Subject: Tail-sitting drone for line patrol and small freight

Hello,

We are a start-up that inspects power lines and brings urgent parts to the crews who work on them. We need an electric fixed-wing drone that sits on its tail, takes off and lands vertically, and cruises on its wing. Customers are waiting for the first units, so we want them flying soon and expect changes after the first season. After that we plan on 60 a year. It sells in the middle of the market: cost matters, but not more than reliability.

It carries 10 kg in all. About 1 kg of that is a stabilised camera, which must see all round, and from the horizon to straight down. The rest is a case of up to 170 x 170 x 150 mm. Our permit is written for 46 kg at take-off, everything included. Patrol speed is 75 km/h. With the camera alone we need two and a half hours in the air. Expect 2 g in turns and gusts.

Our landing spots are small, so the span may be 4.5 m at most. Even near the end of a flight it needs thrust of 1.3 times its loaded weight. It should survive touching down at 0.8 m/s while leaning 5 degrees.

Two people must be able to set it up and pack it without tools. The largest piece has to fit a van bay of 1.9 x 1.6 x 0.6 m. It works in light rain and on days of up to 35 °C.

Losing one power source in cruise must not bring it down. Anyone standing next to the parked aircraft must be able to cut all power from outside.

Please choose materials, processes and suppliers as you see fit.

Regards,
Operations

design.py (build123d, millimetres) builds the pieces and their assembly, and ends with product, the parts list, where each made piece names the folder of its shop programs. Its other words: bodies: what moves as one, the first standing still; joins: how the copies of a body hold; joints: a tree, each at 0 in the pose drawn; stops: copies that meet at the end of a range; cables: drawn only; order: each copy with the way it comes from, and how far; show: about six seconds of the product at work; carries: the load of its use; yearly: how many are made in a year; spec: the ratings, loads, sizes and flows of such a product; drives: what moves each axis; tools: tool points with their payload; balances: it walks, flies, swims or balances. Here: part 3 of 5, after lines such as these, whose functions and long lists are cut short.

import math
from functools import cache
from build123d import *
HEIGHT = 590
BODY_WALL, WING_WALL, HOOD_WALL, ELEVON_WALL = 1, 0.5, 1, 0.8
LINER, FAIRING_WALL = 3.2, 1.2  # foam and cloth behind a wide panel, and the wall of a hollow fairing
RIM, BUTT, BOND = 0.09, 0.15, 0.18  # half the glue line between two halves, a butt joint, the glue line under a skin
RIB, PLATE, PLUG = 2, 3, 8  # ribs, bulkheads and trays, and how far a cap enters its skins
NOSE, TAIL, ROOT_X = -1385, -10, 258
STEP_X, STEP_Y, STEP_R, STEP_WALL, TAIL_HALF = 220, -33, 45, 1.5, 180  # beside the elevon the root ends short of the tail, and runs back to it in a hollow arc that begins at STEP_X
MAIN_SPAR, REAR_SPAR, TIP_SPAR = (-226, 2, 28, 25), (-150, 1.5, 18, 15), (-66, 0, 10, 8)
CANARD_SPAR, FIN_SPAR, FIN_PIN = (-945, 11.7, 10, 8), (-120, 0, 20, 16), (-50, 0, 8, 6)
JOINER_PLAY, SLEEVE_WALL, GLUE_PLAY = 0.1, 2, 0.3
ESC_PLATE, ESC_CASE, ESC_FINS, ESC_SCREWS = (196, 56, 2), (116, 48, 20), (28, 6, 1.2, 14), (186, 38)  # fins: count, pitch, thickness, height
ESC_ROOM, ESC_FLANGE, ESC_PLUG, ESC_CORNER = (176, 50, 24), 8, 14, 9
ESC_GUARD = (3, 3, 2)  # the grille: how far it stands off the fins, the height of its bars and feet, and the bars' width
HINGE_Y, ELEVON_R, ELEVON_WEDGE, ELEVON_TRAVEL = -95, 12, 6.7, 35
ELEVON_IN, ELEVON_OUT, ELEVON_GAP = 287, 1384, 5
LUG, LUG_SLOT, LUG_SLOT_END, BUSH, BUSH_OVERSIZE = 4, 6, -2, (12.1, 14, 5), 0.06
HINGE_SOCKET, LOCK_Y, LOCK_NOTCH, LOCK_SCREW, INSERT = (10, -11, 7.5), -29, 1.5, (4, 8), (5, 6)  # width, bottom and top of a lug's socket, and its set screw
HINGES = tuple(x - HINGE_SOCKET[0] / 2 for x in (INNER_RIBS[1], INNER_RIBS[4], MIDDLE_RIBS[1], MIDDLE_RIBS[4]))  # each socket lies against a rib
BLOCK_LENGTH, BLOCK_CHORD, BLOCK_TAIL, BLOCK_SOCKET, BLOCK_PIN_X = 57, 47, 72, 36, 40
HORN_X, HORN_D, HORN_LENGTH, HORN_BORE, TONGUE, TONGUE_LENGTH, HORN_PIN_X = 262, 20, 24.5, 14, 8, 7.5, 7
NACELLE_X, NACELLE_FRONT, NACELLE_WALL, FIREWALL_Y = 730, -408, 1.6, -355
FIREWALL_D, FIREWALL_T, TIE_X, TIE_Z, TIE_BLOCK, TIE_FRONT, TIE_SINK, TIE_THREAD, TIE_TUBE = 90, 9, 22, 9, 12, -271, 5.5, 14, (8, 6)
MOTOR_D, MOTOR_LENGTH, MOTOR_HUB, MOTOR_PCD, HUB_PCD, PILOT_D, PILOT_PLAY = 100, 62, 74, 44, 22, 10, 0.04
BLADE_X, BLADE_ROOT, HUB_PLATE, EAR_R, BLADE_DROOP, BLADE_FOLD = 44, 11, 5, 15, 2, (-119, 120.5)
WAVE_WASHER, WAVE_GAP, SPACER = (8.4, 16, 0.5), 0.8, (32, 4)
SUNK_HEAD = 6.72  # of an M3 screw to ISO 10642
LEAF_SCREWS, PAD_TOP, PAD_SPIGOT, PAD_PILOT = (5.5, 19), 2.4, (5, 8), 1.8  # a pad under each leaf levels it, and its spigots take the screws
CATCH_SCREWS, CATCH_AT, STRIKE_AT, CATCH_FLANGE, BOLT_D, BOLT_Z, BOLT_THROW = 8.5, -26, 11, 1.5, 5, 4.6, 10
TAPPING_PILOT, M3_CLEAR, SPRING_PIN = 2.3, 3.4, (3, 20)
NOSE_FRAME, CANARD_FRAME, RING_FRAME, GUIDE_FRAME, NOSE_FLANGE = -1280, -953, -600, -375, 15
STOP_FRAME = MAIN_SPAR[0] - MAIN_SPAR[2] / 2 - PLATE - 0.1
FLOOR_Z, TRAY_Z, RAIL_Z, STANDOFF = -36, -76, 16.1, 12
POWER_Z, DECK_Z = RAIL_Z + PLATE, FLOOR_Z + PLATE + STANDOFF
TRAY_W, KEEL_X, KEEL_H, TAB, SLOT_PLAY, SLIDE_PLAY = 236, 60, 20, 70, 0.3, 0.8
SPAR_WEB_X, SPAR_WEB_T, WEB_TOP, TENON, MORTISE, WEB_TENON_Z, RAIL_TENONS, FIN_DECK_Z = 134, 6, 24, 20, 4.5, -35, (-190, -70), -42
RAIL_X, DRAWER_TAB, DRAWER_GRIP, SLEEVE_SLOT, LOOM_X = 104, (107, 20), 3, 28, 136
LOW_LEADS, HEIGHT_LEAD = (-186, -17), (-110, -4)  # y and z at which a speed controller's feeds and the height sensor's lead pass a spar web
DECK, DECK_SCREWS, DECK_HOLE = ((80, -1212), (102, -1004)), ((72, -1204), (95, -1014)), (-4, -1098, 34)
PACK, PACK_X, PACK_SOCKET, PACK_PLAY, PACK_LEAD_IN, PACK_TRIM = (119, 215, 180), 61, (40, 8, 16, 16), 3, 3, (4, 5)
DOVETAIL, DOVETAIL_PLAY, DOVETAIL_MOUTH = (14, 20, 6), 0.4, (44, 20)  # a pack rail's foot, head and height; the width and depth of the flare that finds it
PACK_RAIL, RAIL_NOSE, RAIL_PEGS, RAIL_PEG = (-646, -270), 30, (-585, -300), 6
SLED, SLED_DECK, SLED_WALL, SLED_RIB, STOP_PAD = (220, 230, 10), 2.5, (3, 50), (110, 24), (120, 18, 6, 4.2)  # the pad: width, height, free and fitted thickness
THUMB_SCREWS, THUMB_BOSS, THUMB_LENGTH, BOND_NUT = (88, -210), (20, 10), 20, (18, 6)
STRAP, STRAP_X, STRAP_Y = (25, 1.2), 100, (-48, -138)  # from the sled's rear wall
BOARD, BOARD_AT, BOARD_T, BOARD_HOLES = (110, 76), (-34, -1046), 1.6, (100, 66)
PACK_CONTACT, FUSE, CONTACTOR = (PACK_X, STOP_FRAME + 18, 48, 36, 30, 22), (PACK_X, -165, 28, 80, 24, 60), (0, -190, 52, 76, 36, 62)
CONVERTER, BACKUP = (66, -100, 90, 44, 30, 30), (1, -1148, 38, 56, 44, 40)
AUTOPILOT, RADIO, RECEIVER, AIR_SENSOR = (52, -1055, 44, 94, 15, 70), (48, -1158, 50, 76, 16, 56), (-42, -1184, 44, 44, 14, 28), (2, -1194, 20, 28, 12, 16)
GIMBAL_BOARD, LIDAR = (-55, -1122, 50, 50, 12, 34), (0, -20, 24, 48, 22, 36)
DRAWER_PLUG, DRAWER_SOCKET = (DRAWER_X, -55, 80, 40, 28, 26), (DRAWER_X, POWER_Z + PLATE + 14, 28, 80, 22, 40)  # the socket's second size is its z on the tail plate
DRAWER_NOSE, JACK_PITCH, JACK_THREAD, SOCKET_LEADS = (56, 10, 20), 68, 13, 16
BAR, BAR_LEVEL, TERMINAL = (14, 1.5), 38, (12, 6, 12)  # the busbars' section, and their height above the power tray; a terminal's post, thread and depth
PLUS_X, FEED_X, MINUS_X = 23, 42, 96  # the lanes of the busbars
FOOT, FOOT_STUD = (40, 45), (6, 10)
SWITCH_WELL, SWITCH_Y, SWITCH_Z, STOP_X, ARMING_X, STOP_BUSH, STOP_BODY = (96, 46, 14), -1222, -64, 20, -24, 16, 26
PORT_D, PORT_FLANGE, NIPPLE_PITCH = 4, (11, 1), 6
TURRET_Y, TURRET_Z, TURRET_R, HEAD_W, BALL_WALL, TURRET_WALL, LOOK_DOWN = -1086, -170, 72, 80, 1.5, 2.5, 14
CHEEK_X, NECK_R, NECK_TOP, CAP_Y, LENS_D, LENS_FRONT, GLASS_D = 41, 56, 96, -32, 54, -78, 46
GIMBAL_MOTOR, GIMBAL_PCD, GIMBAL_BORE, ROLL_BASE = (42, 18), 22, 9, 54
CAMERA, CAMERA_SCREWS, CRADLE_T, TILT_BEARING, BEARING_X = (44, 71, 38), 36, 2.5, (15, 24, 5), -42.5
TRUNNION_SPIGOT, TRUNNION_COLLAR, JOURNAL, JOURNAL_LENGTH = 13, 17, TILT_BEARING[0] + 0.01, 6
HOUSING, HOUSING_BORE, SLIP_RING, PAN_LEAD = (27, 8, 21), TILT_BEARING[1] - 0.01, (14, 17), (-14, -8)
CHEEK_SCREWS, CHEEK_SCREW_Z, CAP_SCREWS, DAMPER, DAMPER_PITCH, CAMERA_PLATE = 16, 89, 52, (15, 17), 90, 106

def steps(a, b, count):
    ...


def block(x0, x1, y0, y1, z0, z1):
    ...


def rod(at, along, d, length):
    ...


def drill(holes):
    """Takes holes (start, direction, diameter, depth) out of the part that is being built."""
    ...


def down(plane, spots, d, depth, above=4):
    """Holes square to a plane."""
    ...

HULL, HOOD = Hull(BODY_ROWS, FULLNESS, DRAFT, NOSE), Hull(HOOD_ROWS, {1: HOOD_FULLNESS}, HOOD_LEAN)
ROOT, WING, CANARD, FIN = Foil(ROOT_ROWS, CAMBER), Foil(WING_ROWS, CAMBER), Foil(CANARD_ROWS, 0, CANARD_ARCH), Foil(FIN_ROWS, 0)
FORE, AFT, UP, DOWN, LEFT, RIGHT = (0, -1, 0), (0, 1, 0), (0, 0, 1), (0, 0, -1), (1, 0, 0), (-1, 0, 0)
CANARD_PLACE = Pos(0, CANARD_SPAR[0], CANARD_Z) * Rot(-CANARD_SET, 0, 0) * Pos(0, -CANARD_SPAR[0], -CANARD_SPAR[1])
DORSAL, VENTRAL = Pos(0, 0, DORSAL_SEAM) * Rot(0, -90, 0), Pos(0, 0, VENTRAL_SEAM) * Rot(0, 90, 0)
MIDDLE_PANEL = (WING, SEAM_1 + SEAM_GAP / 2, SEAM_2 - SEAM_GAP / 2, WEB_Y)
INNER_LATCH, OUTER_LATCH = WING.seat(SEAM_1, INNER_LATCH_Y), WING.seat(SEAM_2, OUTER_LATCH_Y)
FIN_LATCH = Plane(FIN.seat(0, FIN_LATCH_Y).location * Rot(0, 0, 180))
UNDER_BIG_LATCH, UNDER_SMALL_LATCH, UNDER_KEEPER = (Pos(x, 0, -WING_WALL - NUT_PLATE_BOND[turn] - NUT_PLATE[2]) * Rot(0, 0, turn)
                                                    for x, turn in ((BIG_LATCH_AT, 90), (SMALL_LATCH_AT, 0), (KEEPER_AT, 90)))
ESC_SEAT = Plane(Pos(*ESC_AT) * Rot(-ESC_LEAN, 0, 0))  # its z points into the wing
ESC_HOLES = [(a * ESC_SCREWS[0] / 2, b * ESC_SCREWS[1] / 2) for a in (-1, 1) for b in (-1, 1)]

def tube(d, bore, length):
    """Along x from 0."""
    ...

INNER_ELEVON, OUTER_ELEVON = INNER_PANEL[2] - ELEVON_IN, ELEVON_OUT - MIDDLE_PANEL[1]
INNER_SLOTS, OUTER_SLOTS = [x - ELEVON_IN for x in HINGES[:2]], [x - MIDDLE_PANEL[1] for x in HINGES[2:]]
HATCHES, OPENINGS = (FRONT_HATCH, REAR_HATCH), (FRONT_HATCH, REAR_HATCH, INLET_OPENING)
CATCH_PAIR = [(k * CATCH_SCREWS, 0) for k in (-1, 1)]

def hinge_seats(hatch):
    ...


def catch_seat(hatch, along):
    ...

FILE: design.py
def spring_pin():
    """Slotted, and drawn as it sits in its hole."""
    d, length = SPRING_PIN
    with BuildPart() as p:
        add(rod((0, 0, 0), UP, d + 0.06, length))
        chamfer(p.edges().filter_by(GeomType.CIRCLE), 0.3)
        add([rod((0, 0, 0), UP, 0.6 * d, length), block(0, d, -0.15, 0.15, 0, length)], mode=Mode.SUBTRACT)
    return p.part


def bolt_guide(y0, y1, play=0):
    """A flange with two screw holes at y = 0, and a barrel along y, which may give the bolt more play sideways and downward."""
    with BuildPart() as p:
        with BuildSketch():
            RectangleRounded(2 * CATCH_SCREWS + 7, 9, 2)
        extrude(amount=CATCH_FLANGE)
        add(block(-5, 5, y0, y1, 0, BOLT_Z + 4))
        fillet(p.edges().filter_by(Axis.Y).group_by(Axis.Z)[-1], 3)
        drill([((0, y0, BOLT_Z - play), AFT, BOLT_D + 0.2 + 2 * play, y1 - y0), *down(Plane.XY, CATCH_PAIR, M3_CLEAR, 0)])
    return p.part

def make_catch_housing():
    with BuildPart() as p:
        add(bolt_guide(-20, -CATCH_AT - 2))
        add(block(-1.6, 1.6, 8.5 - BOLT_THROW, 11.5, BOLT_Z, 20), mode=Mode.SUBTRACT)
    return p.part


def make_catch_bolt():
    with BuildPart() as p:
        add(rod((0, -8, BOLT_Z), AFT, BOLT_D, 8 - CATCH_AT + BOLT_THROW - 1.5))
        chamfer(p.edges().sort_by(Axis.Y)[-1], 1)
        add([block(-1.5, 1.5, 8.5, 11.5, BOLT_Z, BOLT_Z + 5), block(-3.5, 3.5, 7, 13, BOLT_Z + 4.3, BOLT_Z + 7)])
    return p.part


def make_catch_strike():
    """The gasket presses the bolt against its roof."""
    return bolt_guide(2 - STRIKE_AT, 4.5, 0.9)


# ---------------------------------------------------------------- Camera turret: from the middle of the ball, looking along -y
GIMBAL_SCREWS = [(GIMBAL_PCD / 2 * math.cos(a), GIMBAL_PCD / 2 * math.sin(a)) for a in map(math.radians, (90, 210, 330))]
CAMERA_HOLES = [(a * CAMERA_SCREWS / 2, b * CAMERA_SCREWS / 2) for a in (-1, 1) for b in (-1, 1)]
# Each gimbal motor's z runs from its stator's face to its rotor's
PAN_MOTOR = Plane((0, 0, NECK_TOP + GIMBAL_MOTOR[1]), (1, 0, 0), DOWN)
TILT_MOTOR = Plane((HEAD_W / 2 + GIMBAL_MOTOR[1], 0, 0), (0, -1, 0), RIGHT)
ROLL_MOTOR = Plane((0, ROLL_BASE, 0), (1, 0, 0), FORE)
CHEEK_SEAT, CAP_SEAT = CHEEK_X + 3, CAP_Y - 3


def make_gimbal_stator():
    d, length = GIMBAL_MOTOR
    with BuildPart() as p:
        with BuildSketch(Plane.XY.offset(6)):
            with PolarLocations(12, 12):
                Rectangle(10, 4)
        extrude(amount=length - 11.5)
        add([rod((0, 0, 0), UP, d - 2, 5), rod((0, 0, 0), UP, 18, length - 5)])
        drill([((0, 0, 0), UP, GIMBAL_BORE + 2.1, length), *down(Plane.XY, GIMBAL_SCREWS, 2.5, 0, 5)])
    return p.part


def make_gimbal_rotor():
    d, length = GIMBAL_MOTOR
    with BuildPart() as p:
        add(rod((0, 0, 5.5), UP, d, length - 5.5))
        drill([((0, 0, 5.5), UP, d - 6, length - 10)])
        add(rod((0, 0, 0.5), UP, GIMBAL_BORE + 2, length - 1))
        drill([((0, 0, 0), UP, GIMBAL_BORE, length), *down(Plane.XY.offset(length), GIMBAL_SCREWS, 2.5, 4.5, 0)])
    return p.part


def motor_mount(plane, turn=0):
    """Three counterbored screws behind a stator's face."""
    behind = Plane(plane.location * Rot(0, 0, turn))
    return [*down(behind, GIMBAL_SCREWS, 2.9, 20, 1), *down(behind.offset(-TURRET_WALL), GIMBAL_SCREWS, 5.4, 20, 0)]


def make_yoke_bridge():
    """The neck's middle, which the head turns under; it is notched in front for the lens."""
    with BuildPart() as p:
        add(rod((0, 0, NECK_TOP), DOWN, 2 * NECK_R, NECK_TOP))
        drill([((0, 0, NECK_TOP - TURRET_WALL), DOWN, 2 * (NECK_R - BALL_WALL), NECK_TOP)])
        add([block(a * (CHEEK_X - 11), a * CHEEK_X, b * CHEEK_SCREWS - 4, b * CHEEK_SCREWS + 4, CHEEK_SCREW_Z - 4, NECK_TOP) for a in (-1, 1) for b in (-1, 1)])
        Box(2 * CHEEK_X, 200, 200, mode=Mode.INTERSECT)
        Sphere(TURRET_R + 1, rotation=(0, 90, 0), mode=Mode.SUBTRACT)
        add(rod((-LENS_D / 2 - 1.5, 0, 0), LEFT, 2 * math.hypot(LENS_FRONT, LENS_D / 2) + 3, LENS_D + 3) & block(-50, 50, -100, 0, 0, 100), mode=Mode.SUBTRACT)
        add(block(-50, 50, -100, 100, -10, 20), mode=Mode.SUBTRACT)
        drill([((0, 0, NECK_TOP), DOWN, GIMBAL_BORE, 5), *down(PAN_MOTOR, GIMBAL_SCREWS, 2.9, 0, 30)])
        drill([((a * CHEEK_X, b * CHEEK_SCREWS, CHEEK_SCREW_Z), (-a, 0, 0), TAPPING_PILOT, 10) for a in (-1, 1) for b in (-1, 1)])
    return p.part


def cheek(boss_x, boss_d):
    """The +x side of the ball and its neck, hollow, with a boss on the tilt axis from boss_x outward."""
    def form(depth, top):
        r, neck = TURRET_R - depth, NECK_R - depth
        with BuildPart() as f:
            with BuildSketch(Plane.YZ):
                with BuildLine():
                    ball = ThreePointArc((0, -r), (-r, 0), (-neck, math.sqrt(r * r - neck * neck)))
                    Polyline(ball @ 0, (0, top), (-neck, top), ball @ 1)
                make_face()
            revolve(axis=Axis.Z)
        return f.part
    with BuildPart() as p:
        add(block(CHEEK_X, 80, -80, 80, -80, NECK_TOP))
        add(form(BALL_WALL, NECK_TOP - BALL_WALL), mode=Mode.SUBTRACT)
        add([rod((boss_x, 0, 0), LEFT, boss_d, 40), *(block(CHEEK_X, 80, k * CHEEK_SCREWS - 5, k * CHEEK_SCREWS + 5, CHEEK_SCREW_Z - 5, NECK_TOP) for k in (-1, 1))])
        add(form(0, NECK_TOP + 5), mode=Mode.INTERSECT)
        drill([((x, k * CHEEK_SCREWS, CHEEK_SCREW_Z), LEFT, d, 30) for k in (-1, 1) for x, d in ((CHEEK_X, M3_CLEAR), (CHEEK_SEAT, 6.4))])
    return p.part


def make_motor_cheek():
    with BuildPart() as p:
        add(cheek(TILT_MOTOR.origin.X, 34))
        drill(motor_mount(TILT_MOTOR))
    return p.part


def make_bearing_cheek():
    d, length, bore = HOUSING
    with BuildPart() as p:
        add(cheek(CHEEK_X, d + 6).mirror(Plane.YZ))
        drill([((-CHEEK_X, 0, 0), RIGHT, d + GLUE_PLAY, length), ((-CHEEK_X, 0, 0), RIGHT, bore, 22), ((-56, 0, 0), UP, 9, 20)])
    return p.part


SEAT_DEPTH = TILT_BEARING[2] - BEARING_X - CHEEK_X


def make_bearing_housing():
    """Bonded into the cheek, it gives the 6802 bearing a turned seat; its mouth is at z = 0"""
    d, length, bore = HOUSING
    with BuildPart() as p:
        add(rod((0, 0, 0), DOWN, d, length))
        drill([((0, 0, 0), DOWN, HOUSING_BORE, SEAT_DEPTH), ((0, 0, 0), DOWN, bore, length)])
        chamfer(p.edges().filter_by(GeomType.CIRCLE).group_by(Axis.Z)[-1].sort_by(SortBy.RADIUS)[0], 0.4)
    return p.part


def make_slip_ring_case():
    """On the pan stator's face, in that motor's plane"""
    with BuildPart() as p:
        add(rod((0, 0, 0), DOWN, *SLIP_RING))
        drill([((0, 0, 0), DOWN, 5.1, 8)])
    return p.part


def make_slip_ring_rotor():
    with BuildPart() as p:
        add([rod((0, 0, 1), UP, GIMBAL_BORE - 0.1, 5), rod((0, 0, 1), DOWN, 5, 8)])
    return p.part


def head_form(inset=0):
    """The ball's middle, flush with both cheeks."""
    with BuildPart() as p:
        Sphere(TURRET_R - inset, rotation=(0, 90, 0))
        Box(HEAD_W - 2 * inset, 200, 200, mode=Mode.INTERSECT)
    return p.part


def make_head_cup():
    """Carries the tilt rotor on one side, the trunnion on the other, and the roll motor at its back."""
    with BuildPart() as p:
        add(block(-50, 50, CAP_Y, 80, -80, 80))
        add(head_form(BALL_WALL), mode=Mode.SUBTRACT)
        add([rod((0, ROLL_BASE, 0), AFT, 34, 20), *(block(-4, 4, CAP_Y, CAP_Y + 12, k * (CAP_SCREWS - 4), k * 80) for k in (-1, 1))])
        add([rod((k * (HEAD_W / 2 - TURRET_WALL), 0, 0), (k, 0, 0), GIMBAL_MOTOR[0], HEAD_W) for k in (-1, 1)])
        add(head_form(), mode=Mode.INTERSECT)
        drill([((0, 0, 0), LEFT, GIMBAL_BORE, HEAD_W), ((0, 0, 0), RIGHT, TRUNNION_SPIGOT + GLUE_PLAY, HEAD_W)])
        drill([*motor_mount(ROLL_MOTOR), *(((0, CAP_Y, k * CAP_SCREWS), AFT, TAPPING_PILOT, 9) for k in (-1, 1))])
        drill([*down(TILT_MOTOR, GIMBAL_SCREWS, 2.9, 0, 30), *down(TILT_MOTOR.offset(GIMBAL_MOTOR[1] + HEAD_W), GIMBAL_SCREWS, 3.4, 5, 1)])
    return p.part


COLLAR_LENGTH = -BEARING_X - HEAD_W / 2


def make_trunnion():
    """Bonded into the head's side at z = 0; its journal takes a 6802 bearing, and the camera's lead runs through it"""
    with BuildPart() as p:
        add([rod((0, 0, 0), DOWN, TRUNNION_SPIGOT, TURRET_WALL), rod((0, 0, 0), UP, TRUNNION_COLLAR, COLLAR_LENGTH), rod((0, 0, COLLAR_LENGTH), UP, JOURNAL, JOURNAL_LENGTH)])
        chamfer(p.edges().sort_by(Axis.Z)[-1], 0.5)
        Hole(GIMBAL_BORE / 2)
    return p.part


def make_head_cap():
    with BuildPart() as p:
        add(block(-50, 50, -80, CAP_Y, -80, 80))
        add(head_form(BALL_WALL), mode=Mode.SUBTRACT)
        add([block(-5, 5, CAP_Y, -80, k * (CAP_SCREWS - 5), k * 80) for k in (-1, 1)])
        add(head_form(), mode=Mode.INTERSECT)
        add(rod((0, LENS_FRONT, 0), AFT, LENS_D, 16))
        fillet(p.edges().sort_by(Axis.Y)[0], 1.5)
        drill([((0, -40, 0), FORE, GLASS_D - 4, 50), ((0, LENS_FRONT, 0), AFT, GLASS_D + 0.3, 5)])
        drill([((0, y, k * CAP_SCREWS), FORE, d, 30) for k in (-1, 1) for y, d in ((CAP_Y, M3_CLEAR), (CAP_SEAT, 6.4))])
    return p.part


def make_camera_cradle():
    """On the roll rotor, in that motor's plane"""
    with BuildPart() as p:
        with BuildSketch():
            RectangleRounded(CAMERA[0], CAMERA[0], 4)
            Circle(GIMBAL_BORE / 2, mode=Mode.SUBTRACT)
            with Locations(*GIMBAL_SCREWS, *CAMERA_HOLES):
                Circle(1.45, mode=Mode.SUBTRACT)
        extrude(amount=CRADLE_T)
    return p.part


def make_camera_block():
    """Looks along +z from its rear face."""
    side, length, lens = CAMERA
    with BuildPart() as p:
        with BuildSketch():
            RectangleRounded(side, side, 3)
        extrude(amount=length)
        add(rod((0, 0, length), UP, lens, 31))
        drill([((0, 0, 0), UP, 30, 3.5), ((0, 0, length + 29), UP, lens - 8, 2), *down(Plane.XY, CAMERA_HOLES, 2.5, 0, 6)])
        add(rod((0, 0, length + 29), UP, 14, 1.5))
    return p.part


DAMPERS = [(a * DAMPER_PITCH / 2, b * DAMPER_PITCH / 2) for a in (-1, 1) for b in (-1, 1)]


def make_camera_plate():
    """Hangs under the payload floor on four dampers, carries the pan stator and shuts the turret's well"""
    with BuildPart() as p:
        with BuildSketch():
            RectangleRounded(CAMERA_PLATE, CAMERA_PLATE, 8)
            with Locations(*DAMPERS):
                Circle(M3_CLEAR / 2, mode=Mode.SUBTRACT)
            with Locations([(x, -y) for x, y in GIMBAL_SCREWS]):
                Circle(1.45, mode=Mode.SUBTRACT)
            Circle((SLIP_RING[0] + SLIDE_PLAY) / 2, mode=Mode.SUBTRACT)
            with Locations(PAN_LEAD):
                Circle(3, mode=Mode.SUBTRACT)
        extrude(amount=PLATE)
    return p.part


def make_damper():
    d, height = DAMPER
    with BuildPart() as p:
        add([rod((0, 0, 0), UP, d, 4), rod((0, 0, 0), UP, d - 4, height), rod((0, 0, height - 4), UP, d, 4)])
        drill([((0, 0, 0), UP, 3, 6), ((0, 0, height), DOWN, 3, 6)])
    return p.part


# ---------------------------------------------------------------- Bulkheads and trays
PACK_FRONT, PACK_Z, KEEL_TAB = STOP_FRAME - PACK[1], TRAY_Z + PLATE + PACK[2] / 2, KEEL_H - 12
SLED_Y, PAYLOAD_Y = PACK_FRONT - STOP_PAD[3], PACK_FRONT - 97
PACK_BAY = (2 * PACK_X + PACK[0] + 2 * PACK_PLAY, TRAY_Z + PLATE + PACK[2] + PACK_PLAY)  # width and top of the bulkheads' openings
BOARD_SCREWS = [(a * BOARD_HOLES[0] / 2, b * BOARD_HOLES[1] / 2) for a in (-1, 1) for b in (-1, 1)]


def cut_out(windows=(), holes=()):
    """Takes windows (x, y, width, height, corner radius) and holes (x, y, diameter) out of the sketch that is being drawn."""
    shapes = []
    for x, y, width, height, radius in windows:
        with BuildSketch() as s:
            RectangleRounded(width, height, radius) if radius else Rectangle(width, height)
        shapes.append(Pos(x, y) * s.sketch.face())
    add([*shapes, *(Pos(x, y) * Face(Wire.make_circle(d / 2)) for x, y, d in holes)], mode=Mode.SUBTRACT)


def both(x, *rest):
    return [(x, *rest), (-x, *rest)]


def tab_slot(z):
    return 0, z + PLATE / 2, TAB + SLOT_PLAY, PLATE + SLOT_PLAY, 0


def keel_slots(height):
    return both(KEEL_X, TRAY_Z - KEEL_H / 2, PLATE + SLOT_PLAY, height + SLOT_PLAY, 0)


def unit_screws(unit):
    x, y, _, _, _, pitch = unit
    return [(x, y + k * pitch / 2, M3_CLEAR) for k in (-1, 1)]


def bulkhead(y, windows, holes=(), more=()):
    """From y = 0 aft, cut to the body's section at station y."""
    with BuildPart() as p:
        with BuildSketch(Plane.XZ):
            add([HULL.section(y, BODY_WALL + BOND), *more])
            cut_out(windows, holes)
        extrude(amount=-PLATE)
    return p.part


def make_nose_bulkhead():
    """Its bonding flange follows the taper of the nose."""
    y, depth = NOSE_FRAME, BODY_WALL + BOND
    with BuildPart() as p:
        add(Pos(0, -y, 0) * HULL.whole(steps(y - NOSE_FLANGE, y + PLATE, 3), depth))
        add(Pos(0, -y, 0) * HULL.whole(steps(y - NOSE_FLANGE - 1, y, 3), depth + FAIRING_WALL), mode=Mode.SUBTRACT)
        with BuildSketch(Plane.XZ):
            Rectangle(2 * ROOT_X, 2 * ROOT_X)
            cut_out([tab_slot(FLOOR_Z), (0, 58, 130, 58, 26), (0, -2, 170, 46, 14), (0, -53, 80, 18, 8)])
        extrude(amount=2 * NOSE_FLANGE, both=True, mode=Mode.INTERSECT)
    return p.part


def make_canard_bulkhead():
    windows = [*both(82, 60, 128, 88, 24), *both(92, -48, 70, 40, 18), (0, -97, 84, 20, 9)]
    return bulkhead(CANARD_FRAME, [tab_slot(FLOOR_Z), tab_slot(TRAY_Z), *keel_slots(KEEL_TAB), *windows])


def open_bulkhead(y):
    """The packs and the power tray slide through it; the looms and the cooling air pass beside them."""
    low, (width, high) = TRAY_Z - SLOT_PLAY / 2, PACK_BAY
    opening = (0, (low + high) / 2, width, high - low, 1.5)
    return bulkhead(y, [opening, *keel_slots(KEEL_H), *both(LOOM_X + 4, 19, 19, 118, 9), (0, 127, 130, 18, 8), (0, -95, 84, 20, 9)])


def make_ring_bulkhead():
    return open_bulkhead(RING_FRAME)


def make_guide_bulkhead():
    """At the packs' middle, it holds them sideways and down through a sponge trim."""
    return open_bulkhead(GUIDE_FRAME + PLATE / 2)


def make_pack_trim():
    """Clipped over the sides and top of the guide bulkhead's opening, and drawn at its free thickness."""
    (width, top), (thick, lap), bottom = PACK_BAY, PACK_TRIM, TRAY_Z + 15
    with BuildPart() as p:
        add(block(-width / 2 - lap, width / 2 + lap, -2, PLATE + 2, bottom, top + lap))
        add([block(thick - width / 2, width / 2 - thick, -10, 10, TRAY_Z, top - thick),
             block(-width, width, 0, PLATE, TRAY_Z, 2 * top).cut(block(-width / 2, width / 2, 0, PLATE, TRAY_Z, top))], mode=Mode.SUBTRACT)
    return p.part


def make_stop_bulkhead():
    """Hands the battery's weight to the main spar while the aircraft hovers; the power tray slides through its upper half, and its notches hold the tray's edges down."""
    width, low, high = TRAY_W - 2 * DRAWER_GRIP, RAIL_Z + 0.5, POWER_Z + PLATE + SLIDE_PLAY / 2
    opening = [(0, (low + high) / 2, TRAY_W + 2 * SLIDE_PLAY, high - low, 0), (0, 40, width, 40, 0), (0, 70, width, 60, 20), *both(LOOM_X, 56, 18, 40, 8)]
    tenons = [tab_slot(TRAY_Z), tab_slot(FIN_DECK_Z), *keel_slots(KEEL_TAB), *both(SPAR_WEB_X, WEB_TENON_Z, SPAR_WEB_T + SLOT_PLAY, TENON + SLOT_PLAY, 0)]
    return bulkhead(STOP_FRAME + PLATE / 3, [*tenons, *opening, (0, 118, 120, 14, 6), *both(80, -42, 60, 40, 16), (0, -88, 84, 12, 5)])


def make_tail_plate():
    """Closes the body, and both wing roots as far as their steps, and takes the power tray's tabs and both drawer sockets; the cooling air leaves through it."""
    edge = lambda side: [(x, ROOT.point(side, x, ROOT.fraction(x, TAIL), BODY_WALL + 2 * BOND).Z) for x in steps(140, TAIL_HALF, 3)]
    root = Face(Wire.make_polygon([*edge(-1), *edge(1)[::-1]]))
    x, z, _, _, _, pitch = LIDAR
    slots = both(DRAWER_TAB[0], POWER_Z + PLATE / 2, DRAWER_TAB[1] + SLIDE_PLAY, PLATE + SLIDE_PLAY, 0)
    at, level, _, _, _, screws = DRAWER_SOCKET
    drawer = [hole for k in (-1, 1) for apart, d in ((screws, M3_CLEAR), (JACK_PITCH, 4.5)) for hole in both(at + k * apart / 2, level, d)]
    holes = [(x, z, 18), *both(pitch / 2, z, M3_CLEAR), *both(SPAR_WEB_X, 0, FOOT_STUD[0] + 0.4), *drawer]
    return bulkhead(TAIL, [*slots, tab_slot(FIN_DECK_Z), (0, 38, 20, 32, 9), *both(72, -12, 64, 36, 15)], holes, [root, root.rotate(Axis.Y, 180)])


def tray(edge, windows=(), holes=()):
    """A level plate; edge is its +x half, from the front to the rear."""
    with BuildPart() as p:
        with BuildSketch():
            Polygon(*edge, *((-x, y) for x, y in edge[::-1]), align=None)
            cut_out(windows, holes)
        extrude(amount=PLATE)
    return p.part


def tabbed(edge):
    """The same edge with a tab into the frame at each end."""
    (_, y0), (_, y1) = edge[0], edge[-1]
    return [(TAB / 2, y0 - PLATE), (TAB / 2, y0), *edge, (TAB / 2, y1), (TAB / 2, y1 + PLATE)]


DECK_HOLES = [hole for x, y in DECK_SCREWS for hole in both(x, y, M3_CLEAR)]


def make_payload_floor():
    """Its edges are bonded to the lower shell; the camera turret hangs under it, and the avionics deck stands on it."""
    edge = [(HULL.reach(y, FLOOR_Z, BODY_WALL + BOND), y) for y in steps(NOSE_FRAME + PLATE, CANARD_FRAME, 16)]
    windows = [(0, -1205, 110, 110, 20), *both(98, -1096, 56, 120, 20), (0, -992, 150, 50, 20)]
    return tray(tabbed(edge), windows, [(0, TURRET_Y, 48), *((x, TURRET_Y + y, M3_CLEAR) for x, y in DAMPERS), *DECK_HOLES])


def make_battery_tray():
    """Carries the packs, and ahead of them the payload sled."""
    windows = [(x, y, width, length, 14) for y, length in ((-305, 90), (-415, 56), (-525, 100), (-745, 80), (-865, 130)) for x, width in ((0, 96), (89, 36), (-89, 36))]
    edge = [(TRAY_W / 2, CANARD_FRAME + PLATE), (TRAY_W / 2, STOP_FRAME)]
    return tray(tabbed(edge), windows, [*both(THUMB_SCREWS[0], SLED_Y + THUMB_SCREWS[1], FOOT_STUD[0] + 0.4), *(hole for y in RAIL_PEGS for hole in both(PACK_X, y, RAIL_PEG + GLUE_PLAY))])


def dovetail(y0, y1, play=0):
    """A pack rail's section, standing on z = 0."""
    foot, head, high = (size + play * k for size, k in zip(DOVETAIL, (2, 2, 1)))
    with BuildPart() as p:
        with BuildSketch(Plane.XZ.offset(-y0)):
            Polygon((-foot / 2, 0), (foot / 2, 0), (head / 2, high - 1), (head / 2, high), (-head / 2, high), (-head / 2, high - 1), align=None)
        extrude(amount=y0 - y1)
    return p.part


def rail_slot(length):
    """What a pack or the sled leaves free for its rail, forward from its back at y = 0."""
    (wide, deep), head = DOVETAIL_MOUTH, DOVETAIL[1] + 2 * DOVETAIL_PLAY
    with BuildPart() as p:
        with BuildSketch():
            Polygon((-head / 2, -deep), (head / 2, -deep), (wide / 2, 0), (-wide / 2, 0), align=None)
        extrude(amount=DOVETAIL[2] + DOVETAIL_PLAY)
        add(dovetail(-length, 0, DOVETAIL_PLAY))
    return p.part


def make_pack_rail():
    """Pegged and bonded over a keel. Its nose lies in sight under the rear hatch and finds a pack that is 20 off its line; it leads the pack to its contact within 0.4, and holds it down."""
    (y0, y1), (foot, head, high) = PACK_RAIL, DOVETAIL
    with BuildPart() as p:
        with BuildSketch():
            Polygon((-2, y0), (2, y0), (head, y0 + 2 * RAIL_NOSE), (head, y1), (-head, y1), (-head, y0 + 2 * RAIL_NOSE), align=None)
        extrude(amount=high)
        add(dovetail(y0, y1), mode=Mode.INTERSECT)
        add(block(2 - foot / 2, foot / 2 - 2, y0 + RAIL_NOSE + 5, y1 - 3, 2, high), mode=Mode.SUBTRACT)
        add([rod((0, y, 0), DOWN, RAIL_PEG, PLATE - 0.5) for y in RAIL_PEGS])
    return p.part


def make_fin_deck():
    """Ties both fin sleeves to the stop bulkhead and the tail plate."""
    edge = [(TAB / 2 + 7, STOP_FRAME + PLATE), (TAB / 2 + 7, TAIL - PLATE)]
    return tray(tabbed(edge), [(0, -188, 44, 64, 14)], [(0, y, d + 2 * SLEEVE_WALL + GLUE_PLAY) for y, _, d, _ in (FIN_SPAR, FIN_PIN)])


def make_avionics_deck():
    """Four screws free it, and it lifts out through the front hatch with all that is on it."""
    x0, y0 = BOARD_AT
    units = [hole for spec in (AUTOPILOT, RADIO, RECEIVER, AIR_SENSOR, GIMBAL_BOARD, BACKUP) for hole in unit_screws(spec)]
    return tray(DECK, [(x0, y0, 76, 44, 12)], [DECK_HOLE, *DECK_HOLES, *((x0 + x, y0 + y, M3_CLEAR) for x, y in BOARD_SCREWS), *units])


def make_power_tray():
    """A drawer. All its conductors end in two plugs that mate as it slides home, and four screws from behind the tail plate draw it tight; with the packs out, it leaves by the rear hatch."""
    (x, width), rear = DRAWER_TAB, TAIL - PLATE
    tab = [(x + width / 2, rear), (x + width / 2, TAIL - 1), (x + width / 2 - 1, TAIL), (x - width / 2 + 1, TAIL), (x - width / 2, TAIL - 1), (x - width / 2, rear - DRAWER_SOCKET[4])]
    units = [*unit_screws(CONTACTOR), *(hole for spec in (PACK_CONTACT, FUSE, CONVERTER, DRAWER_PLUG) for screw_hole in unit_screws(spec) for hole in both(*screw_hole))]
    windows = [(0, 0, SLEEVE_SLOT, SLEEVE_SLOT - 2 * FIN_SPAR[0], SLEEVE_SLOT / 2 - 1), *both(88, FUSE[1], 22, 70, 10)]
    return tray([(TRAY_W / 2, STOP_FRAME), (TRAY_W / 2, rear), *tab], windows, units)


# Each terminal's y from the middle of its unit
TERMINALS = {PACK_CONTACT: {"minus": -10, "plus": 10}, FUSE: {"in": -25, "out": 25}, CONTACTOR: {"in": -13, "out": 13}, DRAWER_PLUG: {"plus": -10, "minus": 10}}


def terminal(spec, which):
    """x and y of a terminal of the left or middle unit."""
    return spec[0], spec[1] + TERMINALS[spec][which]


def busbar(corners, terminals, both_sides=True):
    """Flat copper, in epoxy but for its pads. All lie at one level, one inside the other, and none crosses another; at 110 A they warm by 21 K."""
    with BuildPart() as p:
        with BuildSketch():
            for a, b in zip(corners, corners[1:]):
                SlotCenterPoint((Vector(a) + Vector(b)) / 2, b, BAR[0])
            if both_sides:
                mirror(about=Plane.YZ)
            cut_out(holes=[hole for x, y in terminals for hole in both(x, y, TERMINAL[1] + 0.4)])
        extrude(amount=BAR[1])
    return p.part


def make_fuse_link():
    """From a battery contact to the fuse behind it."""
    ends = [(0, y) for _, y in (terminal(PACK_CONTACT, "plus"), terminal(FUSE, "in"))]
    return busbar(ends, ends, both_sides=False)


def make_feed_bar():
    """From both fuses to the contactor."""
    (x, y), middle = terminal(FUSE, "out"), terminal(CONTACTOR, "in")
    return busbar([middle, (FEED_X, middle[1]), (FEED_X, y - (x - FEED_X)), (x, y)], [middle, (x, y)])


def make_plus_bar():
    """From the contactor, past the fins' sleeves, to both drawer plugs."""
    (x, y), middle = terminal(DRAWER_PLUG, "plus"), terminal(CONTACTOR, "out")
    return busbar([middle, (PLUS_X, middle[1]), (PLUS_X, y - (x - PLUS_X)), (x, y)], [middle, (x, y)])


def make_minus_bar():
    """Joins both battery contacts and both drawer plugs."""
    front, rear = terminal(PACK_CONTACT, "minus"), terminal(DRAWER_PLUG, "minus")
    return busbar([(0, front[1]), (MINUS_X, front[1]), (MINUS_X, rear[1]), rear], [front, rear])


def make_drawer_rail():
    """Its tenons lie on the floors of a spar web's mortises; the power tray slides on it."""
    web = SPAR_WEB_X - SPAR_WEB_T / 2
    with BuildPart() as p:
        add(block(RAIL_X, web, STOP_FRAME + PLATE, TAIL - PLATE, -PLATE / 2, PLATE / 2))
        add([block(web, web + SPAR_WEB_T, y - TENON / 2, y + TENON / 2, -PLATE / 2, PLATE / 2) for y in RAIL_TENONS])
    return p.part


def make_keel():
    """Two of them carry the battery tray through four bulkheads."""
    y0, y1 = CANARD_FRAME + PLATE, STOP_FRAME
    with BuildPart() as p:
        with BuildSketch(Plane.YZ):
            with Locations(((y0 + y1) / 2, TRAY_Z - KEEL_H / 2)):
                Rectangle(y1 - y0, KEEL_H)
                Rectangle(y1 - y0 + 2 * PLATE, KEEL_TAB)
        extrude(amount=PLATE / 2, both=True)
    return p.part


def make_spar_web():
    """Leads a landing's blow from the foot, whose nut lies in its notch, to both wing spars and the stop bulkhead."""
    y0, y1, (nut, high) = STOP_FRAME + PLATE, TAIL - PLATE, BOND_NUT
    mortises = [(y, RAIL_Z + (MORTISE - SLOT_PLAY) / 2, TENON + SLOT_PLAY, MORTISE, 0) for y in RAIL_TENONS]
    with BuildPart() as p:
        with BuildSketch(Plane.YZ):
            Polygon((y0, -56), (y1, -26), (y1, WEB_TOP), (y0, WEB_TOP), align=None)
            with Locations((y0, WEB_TENON_Z)):
                Rectangle(2 * PLATE, TENON)
            cut_out([(y0, MAIN_SPAR[1], 12, 20, 0), (*LOW_LEADS, 32, 13, 6), (y1, 0, 2 * high + 6, nut + 1, 1.5), *mortises],
                    [(*HEIGHT_LEAD, 10), *((y, z, d + GLUE_PLAY) for y, z, d, _ in (MAIN_SPAR, REAR_SPAR))])
        extrude(amount=SPAR_WEB_T / 2, both=True)
    return p.part


def make_payload_sled():
    """The load is strapped to it outside. It is lowered through the rear hatch and pushed back on the packs' rails until its wall's foam pad presses the packs home; two thumb screws
    under the hatch hold it. The wall's back is at y = 0."""
    (width, length, thick), (wall, wall_high), (rib_x, rib_high), (boss, boss_high) = SLED, SLED_WALL, SLED_RIB, THUMB_BOSS
    under, inner, wide, runner = thick - SLED_DECK, rib_x - wall, STRAP[0] + 3, DOVETAIL[1] / 2 + wall
    with BuildPart() as p:
        with BuildSketch():
            with Locations((0, -length / 2)):
                Rectangle(width, length)
            cut_out([*(slot for y in STRAP_Y for slot in both(STRAP_X + 1, y, 4, wide, 1.5)), (0, sum(STRAP_Y) / 2, 84, 44, 14), (0, -190, 84, 44, 14)])
        extrude(amount=thick)
        # Runners stay round the rails and along the edges; the straps pass under the deck, above the rails
        reliefs = [(runner - PACK_X, PACK_X - runner), (PACK_X + runner, inner), (-inner, -PACK_X - runner)]
        add([*(block(x0, x1, -length, -wall, 0, under) for x0, x1 in reliefs), *(block(-inner, inner, y - wide / 2, y + wide / 2, 0, under) for y in STRAP_Y)], mode=Mode.SUBTRACT)
        add([block(-rib_x, rib_x, -wall, 0, thick, wall_high), *(block(k * inner, k * rib_x, -length, 0, thick, rib_high) for k in (-1, 1))])
        add([*(rod((x, y, 0), UP, boss, boss_high) for x, y in both(*THUMB_SCREWS)), *(block(k * PACK_X - 26, k * PACK_X + 26, -DOVETAIL_MOUTH[1], 0, 0, under) for k in (1, -1))])
        add([Pos(k * PACK_X, 0, 0) * rail_slot(length) for k in (1, -1)], mode=Mode.SUBTRACT)
        drill(down(Plane.XY, both(*THUMB_SCREWS), FOOT_STUD[0] + 0.6, 0, boss_high))
    return p.part


def make_power_board():
    """Joins both converters' 24 V and the backup battery, fuses each branch, makes 5 V three times over and drives the contactor's coil."""
    with BuildPart() as p:
        with BuildSketch():
            RectangleRounded(*BOARD, 3)
            with Locations(*BOARD_SCREWS):
                Circle(1.6, mode=Mode.SUBTRACT)
        extrude(amount=BOARD_T)
    return p.part


# ---------------------------------------------------------------- Bought units, to their outside sizes
def unit(spec, added=(), removed=()):
    """A case that stands on z = 0, with two M3 holes underneath."""
    _, _, width, length, height, pitch = spec
    with BuildPart() as p:
        with BuildSketch():
            RectangleRounded(width, length, 3)
        extrude(amount=height)
        for shapes, mode in ((removed, Mode.SUBTRACT), (added, Mode.ADD)):
            if shapes:
                add(list(shapes), mode=mode)
        drill([*(((0, k * pitch / 2, 0), UP, 3, 7) for k in (-1, 1)), *terminal_holes(spec)])
    return p.part


def fins(spec, y0, y1, depth):
    _, _, width, _, height, _ = spec
    return [block(x - 1.5, x + 1.5, y0, y1, height - depth, height) for x in steps(6 - width / 2, width / 2 - 6, round(width / 6) - 1)]


def socket(x, y, z, along=UP, width=8):
    """A keyed plug in its socket, standing 6 out of a case."""
    return Plane((x, y, z), (1, 0, 0) if along[0] == 0 else (0, 1, 0), along) * block(-width / 2, width / 2, -3, 3, -1, 6)


def sockets(spec):
    return [socket(x, y, spec[4]) for x, y in SOCKETS[spec].values()]


def posts(spec):
    """Terminals that reach the busbars' level."""
    return [rod((0, y, spec[4]), UP, TERMINAL[0], BAR_LEVEL - spec[4]) for y in TERMINALS[spec].values()]


def terminal_holes(spec):
    return [((0, y, BAR_LEVEL), DOWN, *TERMINAL[1:]) for y in TERMINALS.get(spec, {}).values()]


SOCKETS = {
    PACK_CONTACT: {"tap": (17, 8), "data": (-17, 8)}, CONTACTOR: {"coil": (-18, 0)}, CONVERTER: {"in": (8, -16), "out": (-8, -16)}, BACKUP: {"out": (-10, 20)},
    RADIO: {"power": (-14, 30), "video": (0, 30), "data": (14, 30)},
    AUTOPILOT: {"right pack": (-15, 40), "height": (-5, 34), "right": (5, 28), "left pack": (15, 40), "left": (15, 28), "J5": (-14, -25), "J6": (0, -25), "J7": (14, -25),
                "gimbal": (-14, -40), "receiver": (0, -40), "radio": (14, -40)},
    RECEIVER: {"autopilot": (16, 17), "air": (16, -17)}, AIR_SENSOR: {"signal": (0, 6)}, LIDAR: {"signal": (0, 12)},
    GIMBAL_BOARD: {"power": (-15, 17), "signal": (10, 17), "pan": (17, 0), "turret": (17, -14)},
}


def make_speed_controller():
    """Its power stage sits on a finned plate, whose inner face is at z = 0; the feeds and the signal plug in at -x, the phases at +x."""
    # Without its guard, 0.044 m2 in a wash of 15 m/s shed 3 W a kelvin: the 100 to 150 W of a loaded hover hold it at 68 to 85 C on a day of 35 C, for as long as the packs last
    (length, width, thick), (count, pitch, fin, high), (long, wide, deep) = ESC_PLATE, ESC_FINS, ESC_CASE
    with BuildPart() as p:
        with BuildSketch():
            RectangleRounded(length, width, ESC_CORNER)
            with Locations(*ESC_HOLES):
                Circle(M3_CLEAR / 2, mode=Mode.SUBTRACT)
        extrude(amount=-thick)
        with BuildSketch(*(Plane.YZ.offset(pitch * (k - (count - 1) / 2) - fin / 2) for k in range(count))):
            Polygon((-width / 2, -thick), (high - width / 2, -thick - high), (width / 2 - high, -thick - high), (width / 2, -thick), align=None)
        extrude(amount=fin)
        add([block(-long / 2, long / 2, -wide / 2, wide / 2, 0, deep), block(-long / 2 - ESC_PLUG, long / 2 + ESC_PLUG, -14, 14, 7, deep + 1)])
    return p.part


def make_controller_guard():
    """Keeps hands off a speed controller's hot plate, in whose frame it is drawn. Each bar lies under a fin, and the wash passes between them"""
    (length, width, thick), (count, pitch, _, high), (off, bar, wide) = ESC_PLATE, ESC_FINS, ESC_GUARD
    play, rim, end = SLIDE_PLAY / 2, SLIDE_PLAY / 2 + STEP_WALL, count * pitch / 2
    edge, flat, low = width / 2 + rim, width / 2 - high, thick + high + off
    under = lambda more: [(-edge, rim - thick - off - more), (-flat, -low - more), (flat, -low - more), (edge, rim - thick - off - more)]
    with BuildPart() as p:
        with BuildSketch(Plane.XY.offset(-thick / 2)):
            RectangleRounded(length + 2 * rim, width + 2 * rim, ESC_CORNER + rim)
        extrude(amount=-thick / 2 - bar)
        with BuildSketch():
            RectangleRounded(length + 2 * play, width + 2 * play, ESC_CORNER + play)
        extrude(amount=-thick, mode=Mode.SUBTRACT)
        add(block(-end, end, -width / 2 - play, width / 2 + play, -low, 0), mode=Mode.SUBTRACT)
        with BuildSketch(*(Plane.YZ.offset(pitch * (k - (count - 1) / 2) - wide / 2) for k in range(count))):
            Polygon(*under(0), *under(bar)[::-1], align=None)
        extrude(amount=wide)
        with BuildSketch(Plane.YZ.offset(-end - wide), Plane.YZ.offset(end)):
            Polygon(*under(bar), (edge, -thick), (-edge, -thick), align=None)
        extrude(amount=wide)
        add(block(-end, end, -wide / 2, wide / 2, -low - bar, -low))
        drill(down(Plane.XY, ESC_HOLES, M3_CLEAR, thick + bar + 1))
    return p.part


def make_contactor():
    _, _, width, length, height, _ = CONTACTOR
    return unit(CONTACTOR, [rod((0, 0, 8), UP, width, height - 8), *posts(CONTACTOR), *sockets(CONTACTOR)], [block(-width, width, -length, length, 9, height)])


def make_backup_battery():
    return unit(BACKUP, sockets(BACKUP))


def make_converter():
    return unit(CONVERTER, sockets(CONVERTER), fins(CONVERTER, -10, 22, 7))


def make_main_fuse():
    return unit(FUSE, posts(FUSE))


def make_autopilot():
    return unit(AUTOPILOT, [block(-19, 19, -19, 19, 10, 24), *sockets(AUTOPILOT)])


def make_radio():
    return unit(RADIO, [*sockets(RADIO), rod((16, -20, 10), UP, 9, 70)], fins(RADIO, -12, 22, 3))


def make_receiver():
    return unit(RECEIVER, [block(-13, 11, -12, 12, RECEIVER[4], RECEIVER[4] + 4), *sockets(RECEIVER)])


def make_air_sensor():
    """The pitot hose goes on its middle nipple, a static hose on each of the others."""
    return unit(AIR_SENSOR, [*(rod((k * NIPPLE_PITCH, -AIR_SENSOR[3] / 2, 7), FORE, PORT_D, 5) for k in (-1, 0, 1)), *sockets(AIR_SENSOR)])


def make_gimbal_driver():
    return unit(GIMBAL_BOARD, sockets(GIMBAL_BOARD))

def make_height_sensor():
    return unit(LIDAR, [rod((0, 0, 0), DOWN, 16, PLATE), *sockets(LIDAR)])


def make_battery_pack():
    """Both poles and its data pins lie in a recess at its back, and a slot underneath rides its rail; it is lifted by a grip on top and drawn by one in front. Its 120 cells need a case of about 230 without these hollows, which is still to be drawn."""
    (width, length, height), (w, depth, h, z) = PACK, PACK_SOCKET
    with BuildPart() as p:
        Box(width, length, height)
        fillet(p.edges().filter_by(Axis.Y), 6)
        chamfer(p.faces().sort_by(Axis.Y)[-1].edges(), PACK_LEAD_IN)
        add([block(-45, 45, -35, 35, height / 2 - 30, height), block(-45, 45, -length, 30 - length / 2, -25, 45)], mode=Mode.SUBTRACT)
        add([rod((-45, 0, height / 2 - 6), LEFT, 10, 90), rod((-45, 6 - length / 2, 10), LEFT, 10, 90)])
        add(Pos(0, length / 2, POWER_Z + PLATE + z - PACK_Z) * Box(w + SLIDE_PLAY, 2 * depth, h + SLIDE_PLAY), mode=Mode.SUBTRACT)
        add(Pos(0, length / 2, -height / 2) * rail_slot(length), mode=Mode.SUBTRACT)
    return p.part


def make_battery_contact():
    """Stands at the power tray's front edge; a pack slides onto its tapered nose, and bears on the bulkhead."""
    w, depth, h, z = PACK_SOCKET
    with BuildPart() as p:
        add(unit(PACK_CONTACT, [block(-w / 2, w / 2, 0, -PACK_CONTACT[3] / 2 - depth, z - h / 2, z + h / 2), *posts(PACK_CONTACT), *sockets(PACK_CONTACT)]))
        chamfer(p.faces().sort_by(Axis.Y)[0].edges(), 2)
    return p.part


def make_drawer_plug():
    """Stands at the power tray's rear edge; the drawer screws run into it. Its nose has two 8 mm poles at 16 pitch, and twelve small ones at 5."""
    (wide, long, high), (_, _, _, depth, height, _) = DRAWER_NOSE, DRAWER_PLUG
    with BuildPart() as p:
        add(unit(DRAWER_PLUG, [block(-wide / 2, wide / 2, 0, depth / 2 + long, (height - high) / 2, (height + high) / 2), *posts(DRAWER_PLUG)]))
        chamfer(p.faces().sort_by(Axis.Y)[-1].edges(), 2)
        drill([((k * JACK_PITCH / 2, depth / 2, height / 2), FORE, 4, JACK_THREAD) for k in (-1, 1)])
    return p.part


def make_drawer_socket():
    """Stands on the tail plate, with its z forward."""
    (wide, long, high), height = (size + SLIDE_PLAY for size in DRAWER_NOSE), DRAWER_SOCKET[4]
    passages = [rod((0, k * JACK_PITCH / 2, 0), UP, 4.5, height) for k in (-1, 1)]
    return unit(DRAWER_SOCKET, removed=[block(-high / 2, high / 2, -wide / 2, wide / 2, height - long, height), *passages])


def make_payload_strap():
    wide, thick = STRAP
    with BuildPart() as p:
        with BuildSketch(Plane.XZ):
            RectangleRounded(2 * (STRAP_X + thick), SLED_DECK + 2 * thick, 1)
            Rectangle(2 * STRAP_X, SLED_DECK, mode=Mode.SUBTRACT)
        extrude(amount=wide / 2, both=True)
        add(block(-20, 20, -wide / 2 - 3, wide / 2 + 3, SLED_DECK / 2 + 0.5, SLED_DECK / 2 + 6))
    return p.part


def make_stop_pad():
    """On the sled's wall, drawn at its free thickness."""
    wide, high, thick, _ = STOP_PAD
    with BuildPart() as p:
        add(block(-wide / 2, wide / 2, 0, thick, (SLED_WALL[1] - high) / 2, (SLED_WALL[1] + high) / 2))
    return p.part


def make_thumb_screw():
    with BuildPart() as p:
        with BuildSketch(Plane.XY.offset(6)):
            Circle(12)
            with PolarLocations(12, 12):
                Circle(1.5, mode=Mode.SUBTRACT)
        extrude(amount=8)
        add([rod((0, 0, 0), UP, 12, 6), rod((0, 0, 0), DOWN, FOOT_STUD[0], THUMB_LENGTH)])
        chamfer(p.edges().sort_by(Axis.Z)[0], 1)
    return p.part


def make_bonding_nut():
    """Its base is at z = 0."""
    d, high = BOND_NUT
    with BuildPart() as p:
        add([rod((0, 0, 0), DOWN, d, 1.5), rod((0, 0, 0), DOWN, 10, high)])
        Hole(FOOT_STUD[0] / 2)
    return p.part


def make_standoff():
    with BuildPart() as p:
        with BuildSketch():
            RegularPolygon(2.75, 6, major_radius=False)
            Circle(1.5, mode=Mode.SUBTRACT)
        extrude(amount=STANDOFF)
    return p.part


def make_foot():
    """Screwed in by hand from outside. A level landing at 1 m/s squeezes the pair by 14, and the fins' skids stand 15 higher."""
    d, high = FOOT
    with BuildPart() as p:
        Cone(d / 2, d / 2 - 4, high, align=(Align.CENTER, Align.CENTER, Align.MIN))
        fillet(p.edges().sort_by(Axis.Z)[-1], 5)
        add(rod((0, 0, 0), DOWN, *FOOT_STUD))
    return p.part


def make_stop_button():
    with BuildPart() as p:
        add(rod((0, 0, 10), UP, 30, 9))
        fillet(p.edges().sort_by(Axis.Z)[-1], 6)
        add([rod((0, 0, 0), UP, 12, 10), rod((0, 0, 0), UP, 20, 3), rod((0, 0, 0), DOWN, STOP_BUSH, 12), rod((0, 0, 0), DOWN, STOP_BUSH - 2, STOP_BODY)])
    return p.part


def air_port(sizes):
    """Flush with the skin at z = 0; its flange is bonded inside."""
    (_, _, length, bond), (d, thick) = sizes, PORT_FLANGE
    with BuildPart() as p:
        add([rod((0, 0, 0), UP, PORT_D, length), rod((0, 0, BODY_WALL + bond), UP, d, thick)])
        Hole(PORT_D / 4)
    return p.part


def make_toggle_switch():
    with BuildPart() as p:
        add([block(-6.5, 6.5, -4, 4, -13, -3), rod((0, 0, -3), UP, 6, 8), rod((0, 0, 5), UP, 3, 9.5), block(-5, 5, -0.4, 0.4, -18, -13)])
    return p.part


def panel_nut(d, across):
    with BuildPart() as p:
        with BuildSketch():
            RegularPolygon(across / 2, 6, major_radius=False)
            Circle(d / 2, mode=Mode.SUBTRACT)
        extrude(amount=3)
    return p.part


def ring(bore, d, length):
    """Along z from 0."""
    with BuildPart() as p:
        add(rod((0, 0, 0), UP, d, length))
        if bore:
            drill([((0, 0, 0), UP, bore, length)])
    return p.part


def dowel(d, length):
    with BuildPart() as p:
        add(rod((0, 0, 0), UP, d, length))
        chamfer(p.edges().filter_by(GeomType.CIRCLE), d / 10)
    return p.part


# Screw heads: diameter, height, diameter of the top, key
HEADS = {("cap", 2.5): (4.5, 2.5, 4.1, 2), ("cap", 3): (5.5, 3, 5, 2.5), ("cap", 4): (7, 4, 6.3, 3), ("cap", 5): (8.5, 5, 7.7, 4), ("button", 3): (5.7, 1.65, 2.9, 2),
         ("button", 4): (7.6, 2.2, 3.8, 2.5), ("button", 6): (10.5, 3.3, 5.4, 4), ("pan", 2.2): (4.2, 1.8, 2.8, 1.5), ("pan", 2.9): (5.5, 2.4, 3.6, 2)}


@cache
def screw(kind, d, length):
    head, high, top, key = HEADS[kind, d]
    tip = (0.3, 0.8 * d) if kind == "pan" else (0.38 * d, 0.12 * d)
    shoulder = {"cap": 0.9, "button": 0.25, "pan": 0.55}[kind] * high
    with BuildPart() as p:
        with BuildSketch(Plane.XZ):
            Polygon((0, -length), (tip[0], -length), (d / 2, tip[1] - length), (d / 2, 0), (head / 2, 0), (head / 2, shoulder), (top / 2, high), (0, high), align=None)
        revolve(axis=Axis.Z)
        with BuildSketch(Plane.XY.offset(high)):
            RegularPolygon(key / 2, 6, major_radius=False)
        extrude(amount=-0.55 * high, mode=Mode.SUBTRACT)
    return p.part


def sunk_screw(length):
    """M3, from the top of its head."""
    with BuildPart() as p:
        with BuildSketch(Plane.XZ):
            Polygon((0, -length), (1.2, -length), (1.5, 0.3 - length), (1.5, 1.5 - SUNK_HEAD / 2), (SUNK_HEAD / 2, 0), (0, 0), align=None)
        revolve(axis=Axis.Z)
        with BuildSketch():
            RegularPolygon(1, 6, major_radius=False)
        extrude(amount=-1.2, mode=Mode.SUBTRACT)
    return p.part


def make_lock_insert():
    with BuildPart() as p:
        add(rod((0, 0, 0), DOWN, *INSERT))
        Hole(LOCK_SCREW[0] / 2)
    return p.part


def set_screw(d, length):
    with BuildPart() as p:
        add(rod((0, 0, 0), DOWN, d, length))
        chamfer(p.edges().sort_by(Axis.Z)[0], 0.11 * d)
        with BuildSketch():
            RegularPolygon(d / 4, 6, major_radius=False)
        extrude(amount=-0.55 * d, mode=Mode.SUBTRACT)
    return p.part


# ---------------------------------------------------------------- Where the copies go; of a pair, the left one comes first
CRAFT, HERE, FLIP = Pos(0, 0, HEIGHT), [Location()], Rot(180, 0, 0)
ALONG_X = Rot(0, 90, 0)


def put(part, places=HERE):
    return [CRAFT * place * part for place in places]


def on(places, *offsets):
    """Each offset from each place."""
    return [place * offset for place in places for offset in offsets]


def spots(points, z=0, turn=Location()):
    return [Pos(x, y, z) * turn for x, y, *_ in points]


def pair(x, length, y=0, z=0):
    """For a piece that runs along x and serves both wings as it is."""
    return [Pos(x, y, z), Pos(-x - length, y, z)]


def turned_pair(x, y, z=0):
    """For a piece that is turned over to serve the right wing."""
    return [Pos(x, y, z), Pos(-x, y, z) * Rot(0, 180, 0)]


def mirrored(plane):
    flip = lambda v: Vector(-v.X, v.Y, v.Z)
    return [plane.location, Plane(flip(plane.origin), flip(plane.x_dir), flip(plane.z_dir)).location]


FINS, CANARDS = [DORSAL, VENTRAL], [CANARD_PLACE]
INNER_ELEVONS, OUTER_ELEVONS, SERVOS = turned_pair(ELEVON_IN, HINGE_Y), turned_pair(MIDDLE_PANEL[1], HINGE_Y), turned_pair(ROOT_X - PLATE, HINGE_Y)
HORNS, LUGS = turned_pair(HORN_X, HINGE_Y), [Pos(k * x, HINGE_Y, 0) for k in (1, -1) for x in HINGES]
HINGE_PLAY = BUSH[2] / 2 + 0.3
INNER_ELEVON_RIBS = (BLOCK_LENGTH + BUTT, INNER_SLOTS[0] - HINGE_PLAY - RIB, sum(INNER_SLOTS) / 2, INNER_SLOTS[1] + HINGE_PLAY)
OUTER_ELEVON_RIBS = (OUTER_SLOTS[0] - HINGE_PLAY - RIB, sum(OUTER_SLOTS) / 2, OUTER_SLOTS[1] + HINGE_PLAY, OUTER_ELEVON - RIB)
BIG_LATCHES = on([*mirrored(INNER_LATCH), *on(FINS, FIN_LATCH.location)], Pos(0, 0, 0.03))
SMALL_LATCHES = on(mirrored(OUTER_LATCH), Pos(0, 0, 0.03))
NUT_PLATES = [*on(BIG_LATCHES, UNDER_BIG_LATCH), *on(SMALL_LATCHES, UNDER_SMALL_LATCH), *on(BIG_LATCHES[:2] + SMALL_LATCHES, UNDER_KEEPER)]
SLED_PLACE = Pos(0, SLED_Y, TRAY_Z + PLATE)
THUMBS = on([SLED_PLACE], *spots(both(*THUMB_SCREWS)))
MOTORS = [Pos(k * NACELLE_X, FIREWALL_Y, 0) * Rot(90, 0, 0) for k in (1, -1)]
ROTORS = [motor * Rot(0, 0, -k * BLADE_DROOP) for motor, k in zip(MOTORS, (1, -1))]
HUBS = on(ROTORS, Pos(0, 0, MOTOR_HUB))
TIE_LENGTH = TIE_FRONT - FIREWALL_Y - FIREWALL_T
BLADES = [Pos(0, 0, HUB_PLATE + WAVE_GAP + BLADE_ROOT / 2) * Rot(0, 0, a) for a in (0, 180)]
HINGE_SEATS = [seat.location for hatch in OPENINGS for seat in hinge_seats(hatch)]
BODY_PADS, LID_PADS = (on(HINGE_SEATS, Pos(0, way * LEAF_SCREWS[1], 0)) for way in (-1, 1))
LEFT_BACK_PADS, RIGHT_BACK_PADS = ([*BODY_PADS[2 + k::2], *on(LID_PADS[3 - k::2], Rot(0, 0, 180))] for k in (0, 1))
CATCHES, STRIKES = ([catch_seat(hatch, at).location for hatch in HATCHES] for at in (CATCH_AT, STRIKE_AT))
TURRET = Pos(0, TURRET_Y, TURRET_Z)
HEAD = TURRET * Rot(LOOK_DOWN, 0, 0)
STATORS = [TURRET * PAN_MOTOR.location, TURRET * TILT_MOTOR.location, HEAD * ROLL_MOTOR.location]
GIMBAL_ROTORS = [STATORS[0], HEAD * TILT_MOTOR.location, STATORS[2]]
CRADLE, TRUNNION = STATORS[2] * Pos(0, 0, GIMBAL_MOTOR[1]), HEAD * Pos(-HEAD_W / 2, 0, 0) * Rot(0, -90, 0)
CAMERA_PLATE_AT = Pos(0, TURRET_Y, FLOOR_Z - DAMPER[1] - PLATE)
PACKS, RAILS = [Pos(k * PACK_X, STOP_FRAME - PACK[1] / 2, PACK_Z) for k in (1, -1)], turned_pair(0, 0, RAIL_Z + PLATE / 2)
BOARD_PLACE = Pos(*BOARD_AT, DECK_Z + PLATE + STANDOFF)
STANDOFFS = [*spots(DECK_HOLES, FLOOR_Z + PLATE), *on([BOARD_PLACE], *spots(BOARD_SCREWS, -STANDOFF))]
STOP_BUTTON, SWITCH = ([Pos(x, SWITCH_Y, SWITCH_Z) * FLIP] for x in (STOP_X, ARMING_X))
LOCKS = on(LUGS, Pos(0, LOCK_Y, HINGE_SOCKET[1]) * FLIP)
FEET = [Pos(k * SPAR_WEB_X, TAIL, 0) * Rot(-90, 0, 0) for k in (1, -1)]
ESCS = mirrored(ESC_SEAT)
standing = lambda spec, z, side=1: Pos(side * spec[0], spec[1], z + PLATE)
on_tail = lambda x, z: Pos(x, TAIL - PLATE, z) * Rot(90, 0, 0) * Rot(0, 0, 90)
# Each unit: its sizes, its place, and the plate that it is screwed to
UNITS = {
    "Autopilot-1": (AUTOPILOT, standing(AUTOPILOT, DECK_Z), "Avionics deck-1"),
    "Radio-1": (RADIO, standing(RADIO, DECK_Z), "Avionics deck-1"),
    "Satellite receiver-1": (RECEIVER, standing(RECEIVER, DECK_Z), "Avionics deck-1"),
    "Air speed sensor-1": (AIR_SENSOR, standing(AIR_SENSOR, DECK_Z), "Avionics deck-1"),
    "Gimbal driver-1": (GIMBAL_BOARD, standing(GIMBAL_BOARD, DECK_Z), "Avionics deck-1"),
    "Backup battery-1": (BACKUP, standing(BACKUP, DECK_Z), "Avionics deck-1"),
    "Contactor-1": (CONTACTOR, standing(CONTACTOR, POWER_Z), "Power tray-1"),
    **{f"{name}-{k + 1}": (spec, standing(spec, POWER_Z, side), "Power tray-1")
       for name, spec in (("Battery contact", PACK_CONTACT), ("Main fuse", FUSE), ("Converter", CONVERTER), ("Drawer plug", DRAWER_PLUG)) for k, side in enumerate((1, -1))},
    "Drawer socket-1": (DRAWER_SOCKET, on_tail(*DRAWER_SOCKET[:2]), "Tail plate-1"),
    "Drawer socket-2": (DRAWER_SOCKET, on_tail(-DRAWER_SOCKET[0], DRAWER_SOCKET[1]), "Tail plate-1"),
    "Height sensor-1": (LIDAR, on_tail(*LIDAR[:2]), "Tail plate-1"),
}
unit_at = lambda *names: [UNITS[name][1] for name in names]
DRAWER_SOCKETS = unit_at("Drawer socket-1", "Drawer socket-2")
BAR_Z = POWER_Z + PLATE + BAR_LEVEL
BAR_SCREWS = [place * Pos(0, y, BAR_LEVEL + BAR[1]) for spec, place, _ in UNITS.values() for y in TERMINALS.get(spec, {}).values()]


def spar(tube_sizes, x0, x1):
    """Both wings' copies of a tube between two stations."""
    y, z, d, bore = tube_sizes
    return put(tube(d, bore, x1 - x0), pair(x0, x1 - x0, y, z) if x0 > 0 else [Pos(x0, y, z)])
